Hand-over after the visit to the kitchen-appliance brand, which will sell under its own name a product that we make for it.

They want a robot vacuum and mop that cleans both ways in one pass, for flats with hard floors and short rugs. Their buyers dislike robots that wander, so it must clean in straight rows, also in the dark. Volume is 50,000 a year. Our factory cost should stay under 80 euros.

**Use**
- Body at most 380 mm long and wide, anything soft not counted, and 110 mm high. It must free itself from between chair legs.
- At most 4 kg empty.
- At least 300 ml of dust and 200 ml of water, taken out without turning the robot over.
- 4,000 Pa of suction.
- 3 hours in economy mode, at 15 W from a 14.4 V supply.
- At least 0.3 m/s.
- It crosses door strips 15 mm high, and stops at stairs.
- It sweeps along skirting boards and into corners.
- Long hair comes off without tools.

**Handling**
- A hand leans on the top with 100 N. People also set the robot down nose first.
- The top must match their gloss black appliances and survive kitchen scouring pads.
- Water will be spilt on it.

**Dock**
The brand already has the dock. It gives 19 V and 1 A through two sprung contacts that press upward, 72 mm apart, 64 mm behind the robot's nose and 9 to 10 mm above the floor.

**Standard**
IEC 60335-2-2, household vacuum cleaners.

**Our side**
We are a plastics moulder with an assembly hall. Our toolroom builds moulds with straight slides, but no lifters or unscrewing cores. Assembly is by hand with electric screwdrivers.

The designer's answer:

**What the visit means in numbers**

- Energy: 15 W × 3 h = 45 Wh.
- Weight: I plan on 3.25 kg, plus 0.35 kg in a full box. That is 3.6 kg, or 35 N. Set down nose first, the front support takes all of it for a moment.
- Door strip: a 70 mm wheel at a 15 mm edge has its axle 28.7 mm behind the edge. If the two wheels carry everything, each needs 17.7 N × 28.7 mm = 0.51 N m.

**1. A round body that turns on the spot**

The driven wheels stand on the cross diameter, 230 mm apart. A square nose would give a wider brush and better corners. At the 380 mm limit, however, its corners sweep a circle of 537 mm, and it gets stuck between chair legs. The round body sweeps 352 mm. Two side brushes reach 81 mm from their axes to win back part of the corners.

**2. A lidar turret, in spite of its height**

A camera under a flush top would keep the robot at 77 mm, but it fails in the dark. The turret brings it to 96 mm, still under 110. I buy the scanner, and a small motor turns its head by a round belt. Its cover has four narrow posts, so little of the view is lost.

**3. One box at the rear, under a one-piece top**

A lid in the top would make the box easy to lift out, but would cut the gloss surface. So dust bin and tank share one box that slides out backward by a thumb latch. A partition gives 340 ml of dust in front and 250 ml of water behind.

The top is toughened glass, 3 mm thick, on foam film over an ABS deck. Glass resists scouring; painted plastic doesn't. For a plain disc held at its edge, 100 N over a 60 mm palm gives about 16 MPa. The turret's hole raises that locally, so it needs a test.

Turret, rim and keypad can't be glass. In plain grey they would neither match the brand's appliances nor stand a scouring pad. So they are gloss black like the glass, under a UV-cured hard coat, and so is the aluminium disc on the turret.

**4. Keeping the nose down**

A full box puts 0.35 kg about 120 mm behind the axle. The battery lies ahead of the axle, and a steel bar of 60 × 30 × 15 mm (210 g) stands over the caster, 132 mm ahead. By my mass estimate, the loaded centre of mass is then only a few millimetres ahead of the axle. Without the bar it would fall behind. So small a lead on an estimate proves nothing yet, and the dock's contacts also push the nose up. The caster's load must be measured with a full box before release, and the bar enlarged if the contacts can lift it.

**5. Wheel arms that are their own gearboxes**

- Drive: a brushed 370 motor, three 12:33 meshes and a last 10:24 mesh give 50:1. That is 98 rpm, or 0.36 m/s, with 0.15 N m rated and 0.54 N m peak against the 0.51 needed.
- Last mesh: 0.54 N m at 9.6 mm radius is 56 N. Module 0.8 and 7.4 mm of face keep the tooth roots at 32 MPa. Another 12:33 pair, 3.6 mm wide, would see about 84 MPa, more than acetal's yield.
- Suspension: the spring's 11 N at a 48 mm lever gives 7.7 N at the tyre, 68.5 mm from the pivot. This is less than the wheel's load, so the arm rests on its upper stop and the body keeps its height. A lifted wheel drops 27 mm and trips a switch.
- Cost: the side-brush gearboxes use the same compound gear and motor pinion. Two moulds thus supply twelve gears per robot. Brushed motors serve the cost aim too.

**6. A brush that floats and comes apart by hand**

The main brush hangs in a frame hinged ahead of it, so the roller can sink 1.5 mm and rise 5 mm. A soft bellows joins the frame to the box's bay. A 385 motor drives it through a toothed belt (12:34) and gears (13:39), 8.5:1 in all, for 1,000 rpm. The motor slides 0.4 mm each way to tension the belt.

The guard snaps off by a tab, and the roller then tilts out of a tapered hexagon.

**7. Suction**

A 46 mm impeller at 30,000 rpm has a tip speed of 72 m/s. Then ρu² is 6,300 Pa, and 4,000 Pa asks for 64% of it. I buy the blower with its driver and hang it on rubber grommets. Air goes from box to filter, duct, fan, foam and rear grille.

**8. Edges, bumps and strips**

- The front half of the rim is a bumper with 4 mm of travel. Two sprung arms return it and break light beams.
- Three cliff sensors look down near the front rim.
- Two skids at about 30° lift nose and caster. The bumper's underside is 18 mm up, with its screw heads sunk, so a 15 mm strip passes below. A ramp leads the mop over.

**9. Materials and moulds**

- At 50,000 a year, moulds pay for nearly every plastic piece. ABS is the default for price and low shrinkage.
- PC-ABS takes the bumper's knocks. PA6 serves gearbox covers and the caster fork. Acetal serves gears and the box's spring latch.
- With no lifters, steel rises through a window under each snap hook of guard and mop plate. Hook and steel taper together.
- Tyres and brush blades are TPU moulded over their cores. Axles and headed pins are cold headed, dock plates stamped, foams and cloth die-cut.
- In plastic, the screws form their own threads, so no mould has to unscrew.

**10. Supply, leads and water**

- Four 18650 cells give 14.4 V × 3.2 Ah = 46 Wh. They sit behind a screwed, flame-retardant ABS cover. The main board has a 7 A fuse.
- A splash cover stands over the board, below the turret's opening.
- Leads have slack at the wheel pivots, the brush frame and the bumper. Keyed plugs line the board's edges.
- Bought: motors, fan, lidar, pump, pack, sensors, bearings, belts, glass, screws.

**Order of assembly**

1. Build wheel arms, brush module, side gearboxes and box aside; leak-test the box.
2. Fit sensors, dock plates, speaker and caster to the chassis.
3. Add brush module, side gearboxes, wheel arms with brackets and springs, then the fan.
4. Add bumper arms, main board, splash cover and steel bar.
5. Set the bumper on its posts. Plug in the finished top and close it with six screws from below.
6. Fit bumper strip, battery, guard, side brushes and box.

**Service**

- By hand: box, filter, mop, guard and roller.
- With a screwdriver: side brushes (one screw each) and battery (three).

**Check against the brief**

The model that follows doesn't yet have cliff sensors at the tail, 3,500 mAh cells, or side brushes, a caster and a caster roller that come off by hand. They hold up its release; so do the brand's two answers.

| Target | Verdict |
|---|---|
| 380 × 380 × 110 mm | Met: 345 × 345 × 96 mm |
| 4 kg | Met by estimate, 3.25 kg; to be weighed |
| 300 and 200 ml, robot upright | Met: 340 and 250 ml |
| 4,000 Pa | To be tested |
| 3 h at 15 W | To be tested: the nominal capacity gives 3.07 h, with almost no reserve for ageing. A pack that has lost 3% falls short, so it needs 3,500 mAh cells, which give 3.36 h |
| 0.3 m/s | Met: 0.36 m/s |
| 15 mm strip | To be tested: torque is 6% over the need, and grip depends on the tyre's lugs |
| Stairs | To be tested forward, missed in reverse. No cliff sensor looks backward, and the robot could fall on someone, so the control lets it back up only along the track it has driven since it was last set down. When set in the dock by hand it has no such track. It then backs out 200 mm at most before it turns, which puts its tail 345 + 200 = 545 mm from where its nose stood, and the manual asks for 1 m between dock and stairs. With a dock set closer than that, it could still fall, so it needs two cliff sensors at the tail, with notches for them in the mop plate and cloth |
| Both ways in one pass | Met on hard floors: the brush runs ahead of the mop. Missed with rugs: nothing senses the mop plate, so the user must remove it before rugs. Ask the brand whether rugs may have their own run, with the pump off, and be fenced off on the map while the plate is on, since a self-lifting mop needs a drive and a rug sensor |
| Chair legs | To be tested; the round body turns within 352 mm |
| Skirting and corners | Edges to be tested: bristles reach 173 mm aside, only just past the bumper's 172. Corners missed: the last 30 mm or so stays unswept. Ask the brand whether that will do: bristles 30 mm longer would get under the wheels |
| Hair without tools | Met for the main brush; missed for the side brushes, which need a screwdriver to come off, and for the caster, whose clip lies inside the body. Both must pull off by hand from snap fits, and so must the caster's roller from its fork, where a pressed pin now traps the hair; the grip of all three has to be tested |
| Straight rows, dark | To be tested |
| 100 N, nose-first landing | To be tested |
| Gloss and scouring | To be tested: the glass, and the hard coat on turret, rim and keypad, which adds cost and must pass the scouring test |
| Spills | To be tested, also at the wheel wells, which are shielded from spray but not sealed. If water reaches the motors or drop switches there, these need covers or sealed types |
| Dock | Met as drawn: plates centred 72 mm apart, 64 mm behind the nose, 9.6 mm up. Only 0.4 mm is left to the upper limit, so the tolerances of tyres, arms and caster have still to be added up |
| IEC 60335-2-2 | To be tested |
| 80 euros | Not costed, which must be done before moulds are ordered; served by shared gears, brushed motors and ABS |

A trade-off that I accept:
- With every load at full power, about 68 W, the pack lasts some 40 minutes.

design.py (build123d, millimetres) builds the pieces and their assembly, and ends with product, the parts list, where each made piece names the folder of its shop programs. Its other words: bodies: what moves as one, the first standing still; joins: how the copies of a body hold; joints: a tree, each at 0 in the pose drawn; stops: copies that meet at the end of a range; couples: gears, screws, belts and cables; followers: pushed along until they touch; rolls: how it runs on the floor; springs: their two ends; cables: drawn only; order: each copy with the way it comes from, and how far; show: about six seconds of the product at work; along: threaded on before the wire is fixed; bends: pressed aside as the other moves; limbs: a latch, tab or flap that bends as part of its piece; yearly: how many are made in a year; spec: the ratings, loads, sizes and flows of such a product; drives: what moves each axis; tools: tool points with their payload. Part 1 of 4:

FILE: design.py
"""Robot vacuum and mop with a lidar turret. The bumper faces -y; the robot's left is +x."""

import math

from build123d import *


WALL = 2
DRAFT, SEAT_DRAFT = 0.6, 0.52  # a bearing's seat is at size at its mouth and 0.09 tight at its floor
SHUT_DRAFT = 3  # edges at which the halves of a mould shut on each other
CORNER, RIB_CORNER = WALL / 2, WALL / 4  # inside radii of mouldings
SIDES = (1, -1)  # left, right
PILOT, CLEAR = 2.3, 3.2  # for 2.9 thread-forming screws
SMALL_PILOT, SMALL_CLEAR = 1.75, 2.5  # for 2.2 thread-forming screws

# Top
TOP = 77
PLATE_D, PLATE_T, PLATE_ROOM, FILM_T = 311, 3, 1.05, 0.4
DECK_R, DECK_TOP = 157.7, 73.8
DECK = DECK_TOP - WALL
RIM_R, RIM_FOOT_R, RIM_UNDER, RIM_CHAMFER = 168.5, 169.1, 70, 3
RIM_END, BUMPER_END, END_SLANT, END_BEVEL = 7, -4, 10, 3  # y of the two ends at the deck's edge, their slant in plan, and the bevel of their outer corners
RIM_RELIEF, BUMPER_RELIEF, RELIEF_SLANT = (166.3, 9.1), (168.6, -3.2), 30  # where the chamfer inside each wall's end begins, and its slant in plan
TURRET_Y, TURRET_TOP, TURRET_R, TURRET_BASE_R = -66, 96, 35.3, 39
TURRET_SLOT = (79.5, 88)  # height of the scan slots
POST_W, POST_R, POST_BLEND = 4.7, 36.2, 1.5
DISC_D, DISC_T = 62, 0.6
KEYPAD, KEYPAD_L, KEYPAD_W = (-85, -70), 47, 23
DOT_PITCH, DOT_Y, DOT_D, KEY_GROOVE = 5.6, 5.2, 2, 0.7
KEY_AT, KEY_TRAVEL = (10.5, -5.3), 0.25
KEY_LEDGE, KEY_FOOT = DECK - 1.3, DECK - 2.8
KEY_BOARD, KEY_BOARD_Z, KEY_SCREW_X = (62, 28), 63.4, 27.8
BOARD_T = 1.6
GRILLE_X, GRILLE_PITCH, GRILLE_ROWS = 86, 5, (29, 41, 53)  # vent and exhaust grilles

# Bumper
BUMPER_R, BUMPER_FOOT_R, BUMPER_FOOT = 170.5, 172.4, 20
LIP_R, LIP_Z, LIP_TOP = 154, 69.6, 71.5
BUMP = 4  # travel
BAND_R, BAND_TOP, BAND_ARC = 176, 28, 142
STRIP_SCREW_R, STRIP_SCREW_ANGLES = 172.8, (-154, -128, -102, -78, -52, -26)
STRIP_SLOT = 0.6  # the strip's four outer screws can shift so far each way
WINDOW_W, WINDOW_H, WINDOW_Z, WINDOW_TURNS = 58, 28, 49, (0, -58)
FLANK_W, FLANK_Y = 50.6, -88.8  # the flank window's opening, seen along x
SENSOR_BOARD, SENSOR_Y, SENSOR_SCREW_X, SENSOR_T = (34, 18), -162.2, 14, 1.2
RANGER, RANGER_AT, RANGER_PITCH = (4.8, 2.8, 1), (0, 3), 2.8  # the VL6180X on its board, and the pitch of its laser and receiver
LEVER_PIVOT, LEVER_TIP_X, LEVER_Z, LEVER_T = (27, -147), 62, 31, 3  # bumper arms
LEVER_SPRING_X, LEVER_SEAT_Y, LEVER_RIB_Y, LEVER_STOP = 50, -146, -133.5, (12, -6.1)
LEVER_SPRING, WHEEL_SPRING = (5, 0.4), (8, 0.8)  # outer diameter and wire
BEAM_AT, BEAM_GAP, BEAM_TOP = (62, -136.5), 8, 40  # the gap takes the flag however its arm tilts

# Chassis
BELLY = 10
FLOOR = BELLY + WALL
RAMP_R, LEDGE_R, LEDGE, FRONT_R, FRONT_TOP = 148, 155, BUMPER_FOOT + 0.4, 162.5, 28
FRONT_TOWER, TOWER_TOP = (38, -132), 60
TOWERS = [(s * x, y) for x, y in (FRONT_TOWER, (150, 50), (114, 110)) for s in SIDES]
BATTERY, BATTERY_Y, BAY_ROOF = (135, 38, 20), -65, 33
PLUG_BAY, PLUG_ROOF, PLUG_AT, PLUG_PITCH = (-48, -8, -47, -35), 24, (-27, -39.5, 18), 3  # the pack's plug lies beside it, under the cover
COVER_SCREWS, COVER_SEAT = ((-30, -92), (30, -92), (0, -38)), 12.6
MAIN_BOARD, MAIN_BOARD_Y, MAIN_BOARD_Z = (120, 72), -78, 39.5
BOARD_SCREWS = [(s * x, y) for x, y in ((54, -49), (48, -96)) for s in SIDES]
BOARD_SIDE, BOARD_FRONT, BOARD_BACK = MAIN_BOARD[0] / 2, MAIN_BOARD_Y - MAIN_BOARD[1] / 2, MAIN_BOARD_Y + MAIN_BOARD[1] / 2
SOCKETS = {  # the mouth of each socket on the main board's edges, and the way that it looks
    **{name: (x, BOARD_BACK, 90) for name, x in (("left drop", 46), ("main brush", 37), ("pump", 28), ("speaker", 19.5), ("lidar", 9.5), ("lidar motor", -2), ("fan", -16), ("battery", -32.5), ("right drop", -46))},
    **{name: (x, BOARD_FRONT, -90) for name, x in (("left side", 53), ("left beam", 44), ("dock", 25), ("front sensor", 10), ("front cliff", -12), ("right beam", -44), ("right side", -53))},
    **{name: (BOARD_SIDE, y, 0) for name, y in (("left wheel", -62), ("keys", -77.5), ("left cliff", -90))},
    **{name: (-BOARD_SIDE, y, 180) for name, y in (("right wheel", -62), ("right sensor", -77.5), ("right cliff", -90))},
}
WIRE_Z = MAIN_BOARD_Z + BOARD_T + 2.4
RADIO_SOCKET, ANTENNA_AT = (33, -86), (5, 65.5)
ROOF_Z, ROOF_T, ROOF_EAVES = 52.5, 1.2, 3  # splash cover, between the main board's tallest socket and the lidar
KEY_BOARD_SOCKET, SENSOR_SOCKET = (12, -8), (5, 0)  # on the backs of their boards
CLIFF_R, CLIFF_ANGLES, CLIFF_TOP, CLIFF_EAR = 152, (-144, -90, -36), 29, (13.6, 0)
CHARGE_AT, CHARGE_PLATE, CONTACT_T = (36, -112), (18, 14, 6, 7), 0.4  # span, width, leg width, leg length
SPEAKER_AT, SPEAKER_D = (110, 74), 28
CASTER_Y, CASTER_TRAIL, CASTER_D, CASTER_WELL_R, CASTER_ROOF, CASTER_TOP = -122, 5, 22, 20, 31, 40
STEM, CLIP_GROOVE = (4, 18, 6.4, 1.3), (3.2, 15.3, 15.95)  # diameter, length, head, head height; diameter, from, to
CASTER_PIN, ROLLER_PIN, HINGE_PIN = (3, 22, 4.8, 1), (3, 16, 4.8, 1), (2, 8, 3.4, 0.8)  # each has a knurl under its head
SKID_X, SKID = 23.5, ((-160.4, 19), (-135, 4), (-120, 4), (-105, BELLY))  # at 30 degrees, these lift nose and caster over an 18 mm step
NOSE = (-160, -141)  # between these, the belly rises behind the skids' line
WEIGHT, WEIGHT_Z, WEIGHT_SCREW_X, WEIGHT_HOLE = (60, 30, 15), 54, 14, 3.5  # over the caster; it balances a full tank
WELL_X, WELL_Y = (102.6, 105.2), (40.4, 43)  # walls of the wheel wells

# Gears
MODULE, PINION, GEAR, SIDE_GEAR, SHIFT, BACKLASH = 0.6, 12, 33, 48, 0.3, 0.1
FACE, LEVEL = 3.6, 4
CENTRES = MODULE * (PINION + GEAR) / 2
FINAL_MODULE, FINAL_PINION, FINAL_GEAR, FINAL_FACE = 0.8, 10, 24, 7.4  # the wheels' last stage: 32 MPa at the teeth's roots at peak torque
FINAL_CENTRES = FINAL_MODULE * (FINAL_PINION + FINAL_GEAR) / 2

# Wheel arms; drawn in (y, z, x)
WHEEL_D, WHEEL_X, WHEEL_W, HUB_D, LUGS = 70, 107, 16, 62, 24
AXLE_Z, AXLE_D, AXLE_END_D, AXLE_L, AXLE_HEAD = WHEEL_D / 2, 5, 4.6, 40.6, (8, 1.2)
ARM_X, ARM_COVER_X, ARM_R = 124, 142.4, 13.6
ARM_GEAR_X = ARM_X + WALL + 0.4
ARM_DOME_X = ARM_GEAR_X + 3 * LEVEL + FINAL_FACE + 0.4
AXLE_SHOULDER = ARM_GEAR_X + 3 * LEVEL - WHEEL_X - AXLE_HEAD[1]
SEAL_CORD, SEAL_GAP = 1.5, 1.2
ARM_MOTOR_Y = -3 * CENTRES - FINAL_CENTRES
ARM_GEAR_YS = [ARM_MOTOR_Y + k * CENTRES for k in (1, 2, 3)]
ARM_PIN_XS, ARM_PIN_LS = (124.6, 127.2, 129.2), (14, 14, 18)
ARM_EARS = ((-40, 50.4), (-8, 50.4), (-24, 19.6), (15.4, 35))
PIVOT, PIVOT_D, PIVOT_X, PIVOT_L, DROP = (-68.5, 19), 4, 98, 36, 22
SADDLE_XS = ((96.5, 103.6), (128.4, 135.5))
PIVOT_BORE, PIVOT_TUBE = PIVOT_D + 0.1, (SADDLE_XS[0][1] + 0.3, SADDLE_XS[1][0] - 0.3)
CRADLE_R, CRADLE_T, CRADLE_ARC = 12.5, 1.8, 120  # the wall round the motor that braces the pivot's tube
HORN_Y, HORN_TOP, SPRING_X, SPRING_Z, SPRING_POST_Y = (-66, -61.6), 70.5, 132.5, 67, 30
EYE_D, EYE_HOLE, EYE_T = 6.3, 2.2, 2.4  # the eyes that take the spring's hooks
FENDER_R = WHEEL_D / 2 + 1.8
BRACKET_Z, BRACKET_SEAT, BRACKET_SCREWS = 55, 46, ((79, -70), (115, -79), (138, 33))
DROP_SWITCH, SWITCH_SEAT, SWITCH_T, SWITCH_PITCH = (120.4, -36), 59.3, 5.8, 6.5
SWITCH_PINS = COMMON_PIN, OPEN_PIN, SHUT_PIN = -5.08, 0, 5.08  # of the D2F: common at the lever's hinge, normally open, normally closed
SWITCH_SWING = 18  # the horn drives the lever to 7.0 from the switch's holes; it trips at 8.5 +- 1.2

# Main brush
ROLLER_AT, ROLLER_D, CORE_D, CORE_L, ROW_L, ROW_TWIST = (20, 19), 38, 18, 154, 148, 40
RIB_D, TUFT_D, TUFT_FLOOR, TUFT_PITCH, RIB_PITCH, SLEEVE_T = 23, 2.6, 8.5, 6, 36, 1.2
RIB_W, RIB_PLAY = 4.8, 0.04  # the sleeve's windows stand off the tuft ribs as it cools
HOOD_R, HOOD_X, HOOD_FOOT, HOOD_BACK = 22.5, 82, 5.5, 43
HOOD_PIVOT, HOOD_ARM_XS, FLOAT = (-28, 17), (-60, 25), (-1.8, 6.3)  # the roller sinks 1.5 and rises 5
BRUSH_PINION, BRUSH_GEAR, SMALL_PULLEY, LARGE_PULLEY, BELT_PITCH, BELT_CENTRES = 13, 39, 12, 34, 2, 31.3
IDLER_ANGLE = 130
IDLER_AT = tuple(c + MODULE * (BRUSH_PINION + BRUSH_GEAR) / 2 * f(math.radians(IDLER_ANGLE)) for c, f in zip(ROLLER_AT, (math.cos, math.sin)))
BRUSH_MOTOR_AT = (IDLER_AT[0] - BELT_CENTRES, IDLER_AT[1])
BRUSH_EARS, BRUSH_FLANGE, BRUSH_COVER_X, BELT_X, BELT_SET = ((-7, 12), (-3, 46), (31, 30.5)), 2.1, 97.6, 89.8, 0.4
CATCH_XS, CATCH_Z = (-62, 62, -35, 60), 18  # two at the back, two in front
GUARD_WINDOW = (8.8, 1.6)  # under each catch
MOUTH_X, MOUTH_Z, BAY_FRONT = 41, (23, 37.5), 51.8
BOOT_YS, BOOT_WALL, BOOT_FOLD, SPIGOT_T, SPIGOT_L, CUFF_GRIP = (43.2, 51.7), 0.8, 9.5, 1.4, 2.4, 0.5
BOOT_FRAME_Y, BOOT_FLANGE = 54.2, 3.6
BRUSH_OPENING_X = -92.5  # right edge of the belly's opening
TAB_WELL, TAB_ROOF = (-102.4, -92, 0, 24), 19  # room for the guard's tab, and for a fingertip under it

# Side brushes
SIDE_AT, SIDE_TURN, SIDE_REACH, SIDE_ARM = (92, -99.5), 22, 81, (14, 34)  # the bristles sweep out to the bumper's flank
SIDE_FLOOR, SIDE_RIM, SIDE_PIN_L = 14, 30.6, 16
SIDE_EARS, SIDE_EAR_TOP = ((3, 22), (3, -22)), 32.2

# Air
FAN_AT, FAN_D, FAN_TOP, FAN_SEAT, FAN_SCREW_R, FAN_SCREW_ANGLES = (-112, 72), 58, 49, 26, 22, (30, 150, 270)
DUCT_Z, DUCT_RIM, DUCT_MOUTH_Y = 52, 68, 54
DUCT_SCREWS = ((17.5, 46), (-50, 14.5), (-111, 97.5))
PORT_X, PORT_Z = (-60, 8), (62, DUCT_RIM)
FAN_SHOULDER = 4.2

# Box and mop
BOX_X, BOX_Y, BOX_FOOT, BOX_RIM, BOX_TOP = 78, 56, 12.2, 57, 69.5
DUST_Y, DUST_CHAMFER, DUST_LIP = 115.2, (23, 11.5), 2.8  # 340 ml of dust before the partition, 250 ml of water behind it
HINGE, LID_FOOT = (52, 59), 60.4
BASKET, BASKET_Y, BASKET_FOOT = (104, 42), 87, 50.5
PUMP_AT, PUMP_D, PUMP_PORT, STRAINER_X, FILLER_AT = (64, 132), 16, 4, 38, (-54, 135)
PAD_X, PAD_YS, PAD_Z, PUMP_PAD = BOX_X - 0.15, (126, 134), 44, (10, 6, 3, 5)  # the pads lie flush in the drafted wall
CONTACT_SCREW = (88, 130)
MANIFOLD_Y, MANIFOLD_Z, DRIP_XS = (106, 142), 9.2, (-54, -18, 18, 54)
LATCH_Y, LATCH_Z, LATCH_SCREW_X, THUMB_Z = 126, 62.5, 5.5, 51
NICHE_X, NICHE_Y, NICHE_FLOOR, GRIP_Z = 15, 154.5, 47, 34  # the thumb goes in over the floor, the fingers behind the lip under it
LID_CATCH_X, LID_CATCH_Y, LID_CATCH_TOP = (27, 33), 121.5, 67.5
LID_PAD_X, LID_DENT_Z = (20, 36), 64
WELD_W, WELD_H = 0.6, 0.4  # energy directors
MOP_Y, MOP_R, MOP_FOOT, MOP_HOOK_XS, MOP_WINDOW = 58, 162, 3, (60, 42), (8, 1.4)
MOP_RAMP = ((MOP_Y, 8), (68.5, 1.6), (70, 1.6))  # it lifts the mop over a door strip, and shields the cloth's edge
CLOTH_T, TAPE, TAPE_T = 2.5, (50, 20), 0.8
TAPES = [(52 * k, 82) for k in range(-2, 3)] + [(0, 148)]

# Lidar
LIDAR_Z, LIDAR_MOTOR_Y, LIDAR_BELT_Z, LIDAR_PULLEYS = 60, -16, 67, (9.5, 61)
LIDAR_SCREWS = [(s * x, y) for x, y in ((34, -94), (34, -38)) for s in SIDES]


def polar(r, angle, centre=(0, 0)):
    return centre[0] + r * math.cos(math.radians(angle)), centre[1] + r * math.sin(math.radians(angle))


def bearing_of(a, b):
    return math.degrees(math.atan2(b[1] - a[1], b[0] - a[0]))


def polygon(*points, r=0):
    with BuildSketch() as sketch:
        Polygon(*points, align=None)
        if r:
            fillet(sketch.vertices(), r)
    return sketch.face()


def rect(x0, x1, y0, y1, r=0):
    x0, x1, y0, y1 = *sorted((x0, x1)), *sorted((y0, y1))
    return polygon((x0, y0), (x1, y0), (x1, y1), (x0, y1), r=r)


def centred(width, depth, at=(0, 0), r=0):
    return rect(at[0] - width / 2, at[0] + width / 2, at[1] - depth / 2, at[1] + depth / 2, r)


def disc(d, at=(0, 0)):
    return Face(Wire.make_circle(d / 2, Plane((*at, 0))))


def discs(d, places):
    return [disc(d, at) for at in places]


def hexagon(flats):
    return polygon(*[polar(flats / math.sqrt(3), 60 * k) for k in range(6)])


def hull(*circles):
    """The taut outline round circles (centre, radius), given anticlockwise."""
    pairs = list(zip(circles, circles[1:] + circles[:1]))
    normals = [bearing_of(a, b) - math.degrees(math.acos((r - s) / math.dist(a, b))) for (a, r), (b, s) in pairs]
    edges = []
    for ((a, r), (b, s)), normal, after in zip(pairs, normals, normals[1:] + normals[:1]):
        edges.append(Edge.make_line(polar(r, normal, a), polar(s, normal, b)))
        edges.append(Edge.make_three_point_arc(*[polar(s, normal + (after - normal) % 360 * f, b) for f in (0, 0.5, 1)]))
    return Face(Wire(edges))


def slot(a, b, width):
    return hull((a, width / 2), (b, width / 2))


def stadium(length, width, at=(0, 0)):
    return slot((at[0] - (length - width) / 2, at[1]), (at[0] + (length - width) / 2, at[1]), width)


def profile(*points):
    """A closed outline; four numbers are a point on an arc and the arc's end."""
    edges = []
    for a, b in zip(points, points[1:] + points[:1]):
        edges.append(Edge.make_three_point_arc(a[-2:], b[:2], b[2:]) if len(b) == 4 else Edge.make_line(a[-2:], b))
    return Face(Wire(edges))


def sector(r0, r1, a0, a1):
    return Face(Wire([
        Edge.make_line(polar(r0, a0), polar(r1, a0)), Edge.make_three_point_arc(*[polar(r1, a) for a in (a0, (a0 + a1) / 2, a1)]),
        Edge.make_line(polar(r1, a1), polar(r0, a1)), Edge.make_three_point_arc(*[polar(r0, a) for a in (a1, (a0 + a1) / 2, a0)])]))


def common(a, b):
    return (a & b).face()


def less(a, *holes):
    return a.cut(*holes).face()


def grown(face, grow):
    return Face(face.outer_wire().offset_2d(grow))


def softened(face, r):
    """The sketch with its sharp corners rounded."""
    edges = face.outer_wire().order_edges()
    corners = [b @ 0 for a, b in zip(edges, edges[1:] + edges[:1]) if (a % 1).get_angle(b % 0) > 1]
    return face.fillet_2d(r, [face.vertices().sort_by_distance(at)[0] for at in corners])


def prism(face, z0, z1, draft=None, on=Plane.XY):
    """The sketch, at its size at z0, extruded to z1; walls over 3 high lean in by the draft."""
    draft = DRAFT * (abs(z1 - z0) > 3) if draft is None else draft
    solid = Solid.extrude(Pos(0, 0, z0) * face, (0, 0, z1 - z0))
    if draft:
        walls = [f for f in solid.faces() if abs(f.normal_at().Z) < 0.001]
        solid = solid.draft(walls, Plane((0, 0, z0), z_dir=(0, 0, math.copysign(1, z1 - z0))), draft)
    return on.location * solid


def pad(faces, z0, z1, draft=None, on=Plane.XY, mode=Mode.ADD):
    add([prism(face, z0, z1, draft, on) for face in (faces if isinstance(faces, list) else [faces])], mode=mode)


def pocket(faces, z0, z1, draft=None, on=Plane.XY):
    pad(faces, z0, z1, draft, on, Mode.SUBTRACT)


def level_edges(shape, z):
    return shape.edges().filter_by(lambda edge: all(abs((edge @ t).Z - z) < 0.001 for t in (0, 0.5, 1)))


def basin(face, z0, z1, r=CORNER, draft=None):
    """A hollow that opens at z0; its floor at z1 meets its walls in a radius."""
    hollow = prism(face, z0, z1, draft)
    return hollow.fillet(r, level_edges(hollow, z1))


def rooted(upright, z, r=CORNER):
    """A wall, rib or boss with a fillet round its foot, where it leaves the face at z."""
    size = upright.bounding_box()
    way = math.copysign(1, size.center().Z - z)
    ground = prism(centred(size.size.X + 4 * r, size.size.Y + 4 * r, tuple(size.center())[:2]), z, z - way * 2 * TOP, 0)
    standing = upright + ground
    foot = standing.faces().filter_by(lambda face: abs(face.center().Z - z) < 0.001).sort_by(SortBy.AREA)[-1]
    return standing.fillet(r, [edge for wire in foot.inner_wires() for edge in wire.edges()]) - ground + upright


def on_floor(faces, z0, z1, draft=None, r=CORNER, level=FLOOR):
    """Pads with a fillet where they leave a floor: the chassis', or that at `level`."""
    add([rooted(prism(face, z0, z1, draft), level, r) for face in (faces if isinstance(faces, list) else [faces])])


def holes(d, places, z0, z1, on=Plane.XY):
    """Cored holes with their mouths at z0; deep ones get draft."""
    pocket(discs(d, places), z0, z1, 0.55 * (abs(z1 - z0) > 3.5 * d), on)


def hook_taper(x, face, way, window, root):
    """A snap hook and the steel that rises through the window under it narrow together, from its root up."""
    width, depth = window
    return prism(rect(x - width / 2, x + width / 2, face + way * 3, face - way * depth), root, root + 20, SHUT_DRAFT)


def lead_in(d, at, mouth, inward=1):
    """A 0.4 chamfer at the mouth of a bore."""
    add(Solid.make_cone(d / 2 + 0.4, d / 2 - 0.1, 0.5, Plane((*at, mouth), z_dir=(0, 0, inward))), mode=Mode.SUBTRACT)


def d_bore(d):
    """A light press fit on a motor's shaft, whose flat is 0.5 deep."""
    return less(disc(d - 0.04), rect(d / 2 - 0.52, d, -d, d))


def turned(*points, start=0, arc=360):
    """A profile of (radius, z), revolved about z."""
    return Solid.revolve(Rot(0, 0, start) * (Plane.XZ.location * profile(*points)), arc, Axis.Z)


def teeth(count, shift, module=MODULE):
    """Involute teeth at 20 degrees, one of them on +x."""
    pitch = module * count / 2
    base, tip, root = pitch * math.cos(math.radians(20)), pitch + module * (1 + shift), pitch - module * (1.25 - shift)
    involute = lambda r: math.tan(a := math.acos(base / r)) - a
    thick = module * (math.pi / 2 + 2 * shift * math.tan(math.radians(20))) - BACKLASH / 2
    half = lambda r: math.degrees(thick / (2 * pitch) + involute(pitch) - involute(max(r, base)))
    mid, points = (root + tip) / 2, []
    for k in range(count):
        a = 360 * k / count
        points += [polar(root, a - half(root)), polar(mid, a - half(mid)) + polar(tip, a - half(tip)),
                   polar(tip, a + half(tip)), polar(mid, a + half(mid)) + polar(root, a + half(root))]
    return profile(*points)


def meshed(turn, count, toward, other):
    """How a gear of `other` teeth stands that meshes, in the direction `toward`, with one that stands at `turn`."""
    return toward + 180 + 180 / other - (turn - toward) * count / other


def mirrored(part, about=Plane.YZ):
    with BuildPart() as twin:
        add(part)
        mirror(about=about, mode=Mode.REPLACE)
    return twin.part


REARWARD = Plane(origin=(0, 0, 0), x_dir=(1, 0, 0), z_dir=(0, -1, 0))  # sketches in (x, z), extruded toward -y


# ---------------------------------------------------------------- top

def end_cut(y, toward, corner):
    """All that lies before (toward -1) or behind (1) the slanted ends of a rim, whose bevel begins at x = corner."""
    slant = lambda x: (x, y + (x - DECK_R) * math.tan(math.radians(END_SLANT)))
    back = slant(corner)[1] - toward * END_BEVEL
    half = [slant(DECK_R - 10), slant(corner), (corner + END_BEVEL, back), (200, back), (200, toward * 200)]
    return prism(polygon(*half, *[(-a, b) for a, b in half[::-1]]), TOP, BELLY)


def rim_ends(grow=0):
    return end_cut(RIM_END + grow, -1, RIM_R - END_BEVEL - 0.2)


def bumper_ends(grow=0):
    return end_cut(BUMPER_END - grow, 1, BUMPER_R - END_BEVEL + 0.2)


def end_relief(start, toward, top, foot):
    """Chamfers the inner corners of a wall's two ends, from nothing at the top to 1 or 2 mm at its foot"""
    half = [polar(-10, toward * RELIEF_SLANT, start), polar(50, toward * RELIEF_SLANT, start), (start[0], toward * 250)]
    return prism(polygon(*half, *[(-a, b) for a, b in half[::-1]]), top, foot, -SHUT_DRAFT)


def rim_relief():
    return end_relief(RIM_RELIEF, -1, RIM_UNDER, LEDGE)


def bumper_relief():
    return end_relief(BUMPER_RELIEF, 1, LIP_Z, BUMPER_FOOT - 1)


def box_opening():
    return prism(rect(-BOX_X - 1, BOX_X + 1, 120, 200), RIM_UNDER, BELLY, -DRAFT)


def grille_slots():
    columns = [(s * x, math.sqrt(RIM_R ** 2 - x ** 2)) for s in SIDES for x in range(GRILLE_X, GRILLE_X + 8 * GRILLE_PITCH, GRILLE_PITCH)]
    return [prism(centred(2.6, 9, (x, z), 1), -y - 3, -y + 5, 1, REARWARD) for x, y in columns for z in GRILLE_ROWS]


def turret_posts():
    return [polar(POST_R, a, (0, TURRET_Y)) for a in (0, 90, 180, 270)]


def key_screws():
    return [(KEYPAD[0] + s * KEY_SCREW_X, KEYPAD[1]) for s in SIDES]


def make_top_frame():
    foot, shoulder = LEDGE + WALL + 0.2, TOP - RIM_CHAMFER
    with BuildPart() as frame:
        add(turned((DECK_R - WALL, RIM_UNDER), (160.8, RIM_UNDER), (164.8, 73.4), (RIM_R - WALL, 72), (RIM_FOOT_R - WALL, foot), (RIM_FOOT_R, foot),
                   (RIM_R, shoulder), (165.8, TOP), (163.8, TOP), (162.5, 73.2, 159.5, 72), (DECK_R - WALL, 72), arc=180))  # rear wall with its cove and ridge
        add([rim_ends(), rim_relief(), box_opening()], mode=Mode.SUBTRACT)
        add(turned((0, DECK), (DECK_R, DECK), (DECK_R - 0.05, TOP), (PLATE_D / 2 + PLATE_ROOM + 0.05, TOP), (PLATE_D / 2 + PLATE_ROOM, DECK_TOP), (0, DECK_TOP)))  # deck and lip
        pad(discs(6.2, TOWERS), TOWER_TOP, DECK, -DRAFT)
        chamfer(frame.edges().filter_by(GeomType.CIRCLE).filter_by_position(Axis.Z, TOWER_TOP, TOWER_TOP), 0.7)  # lead-in for the bumper's slots and the towers
        pad(discs(6, LIDAR_SCREWS), LIDAR_Z + WALL, DECK + 1, -DRAFT)
        pad(discs(4.8, key_screws()), KEY_BOARD_Z + BOARD_T, DECK + 1, -DRAFT)
        pad(discs(4.8, DUCT_SCREWS), DUCT_RIM, DECK + 1, -DRAFT)
        ribs = [centred(200, 1.2, (0, 4)), centred(170, 1.2, (0, -114))] + [rect(s * 52, s * 110, y - 0.6, y + 0.6) for s in SIDES for y in (-48, -92)]
        pad(ribs + [rect(s * 52 - 0.6, s * 52 + 0.6, -120, 4) for s in SIDES], DECK + 0.5, DECK - 2.4)  # ribs
        holes(PILOT + 0.1, TOWERS, TOWER_TOP, RIM_UNDER)
        holes(PILOT + 0.1, LIDAR_SCREWS, LIDAR_Z + WALL, DECK)
        holes(SMALL_PILOT, key_screws(), KEY_BOARD_Z + BOARD_T, DECK)
        holes(SMALL_PILOT, DUCT_SCREWS, DUCT_RIM, DECK_TOP)
        pocket([disc(66, (0, TURRET_Y)), stadium(KEYPAD_L + 0.5, KEYPAD_W + 0.5, KEYPAD), *discs(SMALL_CLEAR, turret_posts())], DECK_TOP, DECK)
        add(grille_slots(), mode=Mode.SUBTRACT)
    return frame.part


def plate_outline(margin):
    room = 2 * (PLATE_ROOM + 0.05 + margin)
    return less(disc(PLATE_D - 2 * margin), disc(2 * TURRET_BASE_R + room, (0, TURRET_Y)), stadium(KEYPAD_L + room, KEYPAD_W + room, KEYPAD))


def make_top_plate():
    with BuildPart() as plate:
        extrude(plate_outline(0), PLATE_T, dir=(0, 0, 1))
        chamfer(plate.faces().sort_by(Axis.Z)[-1].edges(), 0.3)
    return plate.part


def make_plate_film():
    with BuildPart() as film:
        extrude(plate_outline(2), FILM_T, dir=(0, 0, 1))
    return film.part


def make_turret_cover():
    low, high = TURRET_SLOT
    seat = TURRET_TOP - 0.2 - DISC_T
    with BuildPart() as cover:
        add(turned((0, seat), (DISC_D / 2 + 0.2, seat), (DISC_D / 2 + 0.2, TURRET_TOP - 0.5), (32.6, TURRET_TOP - 0.5), (33.2, TURRET_TOP), (34.4, TURRET_TOP), (TURRET_R - 0.1, TURRET_TOP - 0.8),
                   (TURRET_R, high), (TURRET_R - WALL, high), (TURRET_R - WALL - 0.1, seat - WALL), (0, seat - WALL)))  # cap
        fillet(level_edges(cover, seat - WALL), CORNER)
        add(turned((TURRET_R + 0.6, DECK_TOP), (TURRET_BASE_R, DECK_TOP), (TURRET_BASE_R - 0.05, low - 1.2), (TURRET_BASE_R - 1.2, low), (TURRET_R + 0.5, low)))  # base ring
        post = turned((33.5, DECK_TOP), (38.5, DECK_TOP), (37.7, low), (TURRET_R + 0.4, low + 2.5), (TURRET_R, high), (TURRET_R - WALL, high), start=-10, arc=20)
        half, r, sill = POST_W / 2 - 0.1, POST_BLEND, low - 0.3
        y, z = polar(r, 225, (half + r, low + r))
        blends = profile((-half - r, sill), (half + r, sill), (half + r, low), (y, z, half, low + r), (-half, low + r), (-y, z, -half - r, low))
        foot = turned((TURRET_R + 0.2, sill), (37.5, sill), (37.5, low), (TURRET_R + 0.2, low + 2.5), start=-10, arc=20)
        with PolarLocations(0, 4):
            add(post & prism(rect(30, 40, -POST_W / 2, POST_W / 2), high, DECK_TOP))
            add(foot & prism(blends, 30, 40, 0, Plane.YZ))
        holes(SMALL_PILOT, [polar(POST_R, a) for a in (0, 90, 180, 270)], DECK_TOP, low - 0.6)
    return cover.part


def make_turret_disc():
    with BuildPart() as cap:
        extrude(disc(DISC_D), DISC_T)
    return cap.part


def dots():
    return [(k * DOT_PITCH, DOT_Y) for k in (-1, 0, 1)]


def make_keypad_bezel():
    board, ledge = KEY_BOARD_Z + BOARD_T, KEY_LEDGE
    with BuildPart() as bezel:
        pad(stadium(KEYPAD_L + 3, KEYPAD_W + 3), board, DECK)
        pad(stadium(KEYPAD_L + 0.1, KEYPAD_W + 0.1), DECK, TOP + 0.2)
        fillet(level_edges(bezel, DECK).sort_by_distance((0, 0, DECK))[:2], 0.2)
        add(basin(stadium(KEYPAD_L + 0.2, KEYPAD_W + 0.2), board, ledge, 0.7), mode=Mode.SUBTRACT)
        inside = stadium(KEYPAD_L - 2, KEYPAD_W - 2)
        pocket(common(inside, rect(-30, 30, -20, -0.1)), ledge, TOP + 0.2)  # the keys' opening
        add(basin(softened(common(inside, rect(-30, 30, 1.3, 20)), CORNER), ledge, TOP - 1.3, 0.7), mode=Mode.SUBTRACT)  # under the light strip
        pocket(common(inside, rect(-30, 30, -0.3, 0.5)), TOP + 0.2, TOP + 0.2 - KEY_GROOVE)  # groove between the strip and the keys
        pocket(common(less(inside, stadium(KEYPAD_L - 2.6, KEYPAD_W - 2.6)), rect(-30, 30, 0, 20)), TOP + 0.2, TOP - 0.1)  # seam round the strip
        holes(DOT_D, dots(), TOP - 1.3, TOP + 0.2)
    return bezel.part


def make_light_guide():
    with BuildPart() as guide:
        pad(stadium(2 * DOT_PITCH + 4, 4, (0, DOT_Y)), TOP - 2.8, TOP - 1.3)
        pad(discs(DOT_D - 0.1, dots()), TOP - 1.3, TOP + 0.2)
        pad(discs(2.4, dots()), TOP - 2.8, KEY_BOARD_Z + BOARD_T + 2)
    return guide.part


def key_outline(grow):
    return common(stadium(KEYPAD_L - 2.4 + 2 * grow, KEYPAD_W - 2.4 + 2 * grow), rect(0.15 - min(grow, 0), 30, -20, -0.4 + min(grow, 0)))


def make_power_key():
    flange = KEY_LEDGE - 0.3  # play, so that the ledge never holds the switch down
    with BuildPart() as key:
        pad(key_outline(0), flange, TOP + 0.2)
        pad(key_outline(0.9), KEY_FOOT, flange)
        fillet(level_edges(key, flange) & key.faces().filter_by_position(Axis.Z, flange + 1, TOP).edges(), 0.3)
        add(basin(softened(key_outline(-1.2), 0.8), KEY_FOOT, TOP - 1.3, 0.6), mode=Mode.SUBTRACT)
        on_floor(disc(2.4, KEY_AT), TOP - 1, KEY_BOARD_Z + BOARD_T + 5, r=RIB_CORNER, level=TOP - 1.3)  # plunger
    return key.part


def make_dock_key():
    return mirrored(make_power_key())


def board(size, screws, d, thickness=BOARD_T):
    with BuildPart() as laminate:
        extrude(centred(*size, r=2), thickness, dir=(0, 0, 1))
        pocket(discs(d, screws), 0, thickness)
    return laminate.part


def make_key_board():
    return board(KEY_BOARD, [(s * KEY_SCREW_X, 0) for s in SIDES], SMALL_CLEAR)


def make_sensor_board():
    return board(SENSOR_BOARD, [(s * SENSOR_SCREW_X, 0) for s in SIDES], SMALL_CLEAR, SENSOR_T)


def make_main_board():
    return board(MAIN_BOARD, [(x, y - MAIN_BOARD_Y) for x, y in BOARD_SCREWS], SMALL_CLEAR)


def roof_outline(grow=0):
    return centred(*[size + 2 * (ROOF_EAVES + grow) for size in MAIN_BOARD], (0, MAIN_BOARD_Y), 3 + grow)


def make_splash_cover():
    """Sheds what is spilt through the turret past the main board; it stands on the board's screws"""
    top, foot = ROOF_Z + ROOF_T, MAIN_BOARD_Z + BOARD_T
    with BuildPart() as cover:
        pad(roof_outline(), ROOF_Z, top)
        pad(less(roof_outline(), roof_outline(-ROOF_T)), ROOF_Z, ROOF_Z - 1.2)  # drip edge
        pad(discs(7.4, BOARD_SCREWS), ROOF_Z, foot)
        pad(discs(7.4, BOARD_SCREWS), top, top + 1.5)  # collars keep the cups dry
        pocket(discs(5.2, BOARD_SCREWS), top + 1.5, foot + ROOF_T)
        holes(SMALL_CLEAR, BOARD_SCREWS, foot + ROOF_T, foot)
    return cover.part


# ---------------------------------------------------------------- bumper

def bumper_r(z):
    """Outer radius of the bumper's wall at a height."""
    return BUMPER_FOOT_R + (BUMPER_R - BUMPER_FOOT_R) * (z - BUMPER_FOOT) / (TOP - RIM_CHAMFER - BUMPER_FOOT)


def bumper_skin(inner, outer, z0, z1, start=-180, arc=180):
    """A layer that follows the bumper's wall; depths count from its outer face."""
    return turned((bumper_r(z0) + inner, z0), (bumper_r(z0) + outer, z0), (bumper_r(z1) + outer, z1), (bumper_r(z1) + inner, z1), start=start, arc=arc)


def window_outline(grow):
    return centred(WINDOW_W + 2 * grow, WINDOW_H + 2 * grow, (0, WINDOW_Z), 5 + grow)


def window_openings(grow, depth):
    """The front and the flank opening, down to a depth in the wall; they are drawn along y and x, like their slides."""
    flank = centred(FLANK_W + 2 * grow, WINDOW_H + 0.2 + 2 * grow, (FLANK_Y, WINDOW_Z), 3.5 + grow)
    return [tool & bumper_skin(-depth, 70, 20, 70) for tool in (prism(window_outline(0.1 + grow), 100, 220, 0, REARWARD), prism(flank, -100, -200, 0, Plane.YZ))]


def strip_screws():
    return [polar(STRIP_SCREW_R, a) for a in STRIP_SCREW_ANGLES]


def bumper_wall(arc):
    """With its ridge, cove and lip, centred on the nose."""
    groove, shoulder = 73.4, 72  # under the ridge
    wall = turned((LIP_R, LIP_Z), (162.4, LIP_Z), (166.4, groove), (bumper_r(shoulder) - WALL, shoulder), (BUMPER_FOOT_R - WALL, BUMPER_FOOT), (BUMPER_FOOT_R, BUMPER_FOOT),
                  (BUMPER_R, TOP - RIM_CHAMFER), (168, TOP), (165.4, TOP), (164.1, 72.8, 161, LIP_TOP), (LIP_R, LIP_TOP), start=-90 - arc / 2, arc=arc)
    return wall.fillet(CORNER, level_edges(wall, groove) + level_edges(wall, shoulder))


def make_bumper():
    with BuildPart() as bumper:
        add(bumper_wall(180))
        add([bumper_ends(), bumper_relief()], mode=Mode.SUBTRACT)
        x, y = FRONT_TOWER
        pad([slot((s * x, y - 1), (s * x, y - 15), 14) for s in SIDES], LIP_Z, LIP_TOP)  # tongues
        pocket([slot((s * x, y - 0.2), (s * x, y - BUMP + 0.2), 6.8) for s in SIDES], LIP_TOP, LIP_Z)
        pad(discs(4.6, strip_screws()), BUMPER_FOOT, BAND_TOP - 2.5)  # bosses under the band
        holes(SMALL_PILOT, strip_screws(), BUMPER_FOOT, BUMPER_FOOT + 6)
        add(window_openings(0, WALL + 1), mode=Mode.SUBTRACT)
        add(window_openings(1.1, 0.6), mode=Mode.SUBTRACT)  # recess round each pane
    return bumper.part


def make_bumper_band():
    with BuildPart() as band:
        add(turned((BUMPER_FOOT_R, BUMPER_FOOT), (BAND_R, BUMPER_FOOT), (BAND_R - 0.2, BAND_TOP - 2), (BAND_R - 1.6, BAND_TOP), (bumper_r(BAND_TOP), BAND_TOP), start=-90 - BAND_ARC / 2, arc=BAND_ARC))
        pocket(discs(4.8, strip_screws()), BUMPER_FOOT, BAND_TOP - 2.3)
    return band.part


def strip_holes(d):
    """The two middle holes place the strip; the others are slots that point to the middle, and take up unlike shrinkage."""
    screws, middle = strip_screws(), (0, -STRIP_SCREW_R)
    return discs(d, screws[2:4]) + [slot(*[polar(s * STRIP_SLOT, bearing_of(middle, at), at) for s in SIDES], d) for at in screws[:2] + screws[4:]]


def make_bumper_strip():
    with BuildPart() as strip:
        pad([sector(FRONT_R - 3, BUMPER_FOOT_R, -178, -2), sector(170, BAND_R, -90 - BAND_ARC / 2, -90 + BAND_ARC / 2)], BUMPER_FOOT - WALL, BUMPER_FOOT)
        pad(sector(BUMPER_FOOT_R - WALL - 1.6, BUMPER_FOOT_R - WALL - 0.3, -177, -3), BUMPER_FOOT, BUMPER_FOOT + 2.5)  # pilot rib
        pocket([centred(5.2, 20, (s * SKID_X, SKID[0][0] - BUMP + 9), 1) for s in SIDES], BUMPER_FOOT, BUMPER_FOOT - WALL)  # room for the skids
        pocket(strip_holes(SMALL_CLEAR), BUMPER_FOOT - WALL, BUMPER_FOOT)
        pocket(strip_holes(4.2), BUMPER_FOOT - WALL, BUMPER_FOOT - WALL + 1, 45)  # sunk heads clear an 18 mm step
    return strip.part


def make_window():
    bosses = [(s * SENSOR_SCREW_X, WINDOW_Z) for s in SIDES]
    with BuildPart() as window:
        add(prism(window_outline(-0.1), 160, 180, 0, REARWARD) & bumper_skin(-WALL - 0.5, -0.8, 20, 70))
        add(prism(window_outline(2.5), 160, 180, 0, REARWARD) & bumper_skin(-WALL - 1.2, -WALL, 20, 70))  # flange
        pad(discs(4.6, bosses), -SENSOR_Y + SENSOR_T, 168.2, -DRAFT, REARWARD)
        holes(SMALL_PILOT, bosses, -SENSOR_Y + SENSOR_T, 168.2, REARWARD)
    return window.part


def make_ranger_hood():
    """Sits over the ranger and is squeezed on the pane, so that no light crosses from laser to receiver"""
    length, width, height = RANGER
    tall = bumper_r(WINDOW_Z + RANGER_AT[1]) - WALL - 1.2 + SENSOR_Y - SENSOR_T + 0.5
    with BuildPart() as hood:
        pad(centred(7.6, 5.2, r=1), 0, tall)
        pocket(centred(length + 0.3, width + 0.3), 0, height + 0.1)
        pocket([centred(2, 2.2, (s * RANGER_PITCH / 2, 0), 0.5) for s in SIDES], height + 0.1, tall, -DRAFT)
    return hood.part


def lever_tip():
    return LEVER_TIP_X, -math.sqrt((bumper_r(LEVER_Z + LEVER_T) - WALL - 3) ** 2 - LEVER_TIP_X ** 2)


def lever_stop():
    """The post that holds an arm against its spring until the bumper is on."""
    return tuple((Pos(*LEVER_PIVOT) * Rot(0, 0, bearing_of(LEVER_PIVOT, lever_tip())) * Pos(*LEVER_STOP)).position)[:2]


def make_left_bumper_arm():
    mid = LEVER_Z + LEVER_T / 2
    with BuildPart() as arm:
        pad([hull((LEVER_PIVOT, 5), (lever_tip(), 3)), rect(LEVER_SPRING_X - 3.5, LEVER_SPRING_X + 3.5, LEVER_SEAT_Y - 5, LEVER_SEAT_Y)], LEVER_Z, LEVER_Z + LEVER_T)
        pad(rect(LEVER_TIP_X - 1.5, LEVER_TIP_X + 2.5, lever_tip()[1], BEAM_AT[1] - 5), mid - 0.8, mid + 0.8)  # flag
        pad(disc(3, (LEVER_SPRING_X, mid)), -LEVER_SEAT_Y, -LEVER_SEAT_Y - 2.5, 3, REARWARD)  # spring peg
        pocket(disc(5.6, LEVER_PIVOT), LEVER_Z, LEVER_Z + LEVER_T)
    return arm.part


def make_right_bumper_arm():
    return mirrored(make_left_bumper_arm())


# ---------------------------------------------------------------- chassis

def side_nests(grow):
    """Where the belly stays flat out to the ledge, under the side gearboxes."""
    return [less(side_place(s) * side_outline(grow), disc(2 * (RAMP_R - 4))) for s in SIDES]


def under_nose(rise, foot):
    return prism(polygon((NOSE[0], LEDGE + rise), (NOSE[0], foot), (NOSE[1], foot), (NOSE[1], BELLY + rise)), -70, 70, 0, Plane.YZ)


def underside(rise=0):
    """All that lies below the belly, the ramp, the nose and the ledge."""
    below = turned((0, -30), (300, -30), (300, LEDGE + rise), (LEDGE_R - rise / 2, LEDGE + rise), (RAMP_R - rise / 2, BELLY + rise), (0, BELLY + rise)) + under_nose(rise, 0)
    return below.cut(*[prism(nest, LEDGE + WALL, BELLY + rise) for nest in side_nests(2.4 - rise)])


def both(points):
    return [(s * x, y) for s in SIDES for x, y in points]


def side_place(side):
    return Pos(side * SIDE_AT[0], SIDE_AT[1], 0) * Rot(0, 0, 180 + SIDE_TURN if side > 0 else -SIDE_TURN)


def side_screws():
    return [tuple((side_place(s) * Pos(*ear)).position)[:2] for s in SIDES for ear in SIDE_EARS]


def fan_screws():
    return [polar(FAN_SCREW_R, a, FAN_AT) for a in FAN_SCREW_ANGLES]


def cliff_place(angle):
    return Pos(*polar(CLIFF_R, angle)) * Rot(0, 0, angle + 90)


def cliff_screws():
    return [tuple((cliff_place(a) * Pos(*CLIFF_EAR)).position)[:2] for a in CLIFF_ANGLES]


def plug_bay(grow):
    x0, x1, y0, y1 = PLUG_BAY
    return rect(x0 - grow, x1 + grow, y0, y1 + grow)


def weight_screws():
    return both([(WEIGHT_SCREW_X, FRONT_TOWER[1])])


def clip_screws():
    return [(x, HOOD_PIVOT[0] - 8.5) for x in HOOD_ARM_XS]


def cover_outline(grow):
    ears = [slot((x, y), (x, BATTERY_Y), 11 + 2 * grow) for x, y in COVER_SCREWS]
    lobe = rect(PLUG_BAY[0] - 1.7 - grow, 0, BATTERY_Y, PLUG_BAY[3] + 1.7 + grow, 2)
    return centred(BATTERY[0] + 3.4 + 2 * grow, BATTERY[1] + 3.4 + 2 * grow, (0, BATTERY_Y), 2).fuse(*ears, lobe).face()


def contact_slots(size):
    span, _, leg, _ = size
    return [rect(s * (span / 2 - CONTACT_T - 0.15), s * (span / 2 + 0.7), -leg / 2 - 0.1, leg / 2 + 0.1) for s in SIDES]


def vault(face, roof, r=CORNER):
    """A hollow that opens through the belly; its roof meets its walls in a radius."""
    hollow = prism(face, roof, BELLY, -DRAFT)
    return hollow.fillet(r, level_edges(hollow, roof))

def chassis_wells():
    """The hollows that open downward."""
    return [*[prism(disc(6.4, at), TOWER_TOP - WALL, BELLY, -DRAFT) for at in TOWERS],
            *[prism(disc(6.4, at), BRACKET_SEAT - WALL, BELLY, -DRAFT) for at in both(BRACKET_SCREWS)],
            *[prism(disc(9.6, at), FAN_SEAT - 1.5, BELLY, -DRAFT) for at in fan_screws()],
            *[prism(disc(2.8, at), MAIN_BOARD_Z - 8.5, BELLY, -DRAFT) for at in BOARD_SCREWS[2:]],
            prism(plug_bay(0), PLUG_ROOF, BELLY, -DRAFT),
            prism(rect(*TAB_WELL), BELLY, TAB_ROOF),
            vault(disc(2 * CASTER_WELL_R, (0, CASTER_Y)), CASTER_ROOF),
            vault(centred(BATTERY[0] + 0.6, BATTERY[1] + 0.6, (0, BATTERY_Y), 0.8), BAY_ROOF, 0.6),
            prism(cover_outline(0.25), FLOOR, BELLY),
            *[prism(disc(10.1, at), COVER_SEAT + 1.6, FLOOR) for at in COVER_SCREWS],
            *[prism(centred(3.4, 4.2, (s * sum(SADDLE_XS[0]) / 2, PIVOT[0])), PIVOT[1] - 4, BELLY, -DRAFT) for s in SIDES],
            *[prism(centred(3.8, 2.8, (x + s * 5.8, HOOD_PIVOT[0])), HOOD_PIVOT[1] - 3.4, BELLY, -DRAFT) for x in HOOD_ARM_XS for s in SIDES]]


def mouth_outline(grow=0):
    return rect(-MOUTH_X - grow, MOUTH_X + grow, MOUTH_Z[0] - grow, MOUTH_Z[1] + grow, 2 + grow)


def dust_window():
    """With the recess for the boot frame's flange, and a notch in it for the flange's gate."""
    recess = mouth_outline(BOOT_FLANGE + 0.15).fuse(centred(6, 2, (0, MOUTH_Z[1] + BOOT_FLANGE), 0.5)).face()
    return prism(mouth_outline(SPIGOT_T + 0.1), -BOX_Y, 2 - BAY_FRONT, 0, REARWARD) + prism(recess, -BOX_Y, 1 - BOOT_FRAME_Y, 0, REARWARD)


def lead_way():
    """The window for the pack's leads, in the back of its plug's bay."""
    return prism(rect(PLUG_BAY[0] + 0.6, PLUG_BAY[0] + 7, PLUG_BAY[3] - 2, PLUG_BAY[3] + 4), PLUG_ROOF + WALL, FLOOR + 1.8, SHUT_DRAFT)


def tab_mouth():
    """The tab's well opens toward the brush."""
    return prism(rect(BRUSH_OPENING_X, BRUSH_OPENING_X + 6, TAB_WELL[2] - 4, TAB_WELL[3] + 4), BELLY, TAB_ROOF + WALL, -SHUT_DRAFT)


def on_ledge(faces, z0, z1, draft=None, r=CORNER):
    """Pads with a fillet where they leave the chassis' ledge; it ends at the ramp and at the rim."""
    ledge = LEDGE + WALL
    over = prism(disc(2 * FRONT_R).fuse(sector(FRONT_R - 1, RIM_FOOT_R, 4, 176)).face(), ledge, TOP, 0) - prism(disc(2 * LEDGE_R - 2), ledge, TOP, 0)
    add([rooted(prism(face, z0, z1, draft), ledge, r) & over for face in (faces if isinstance(faces, list) else [faces])])
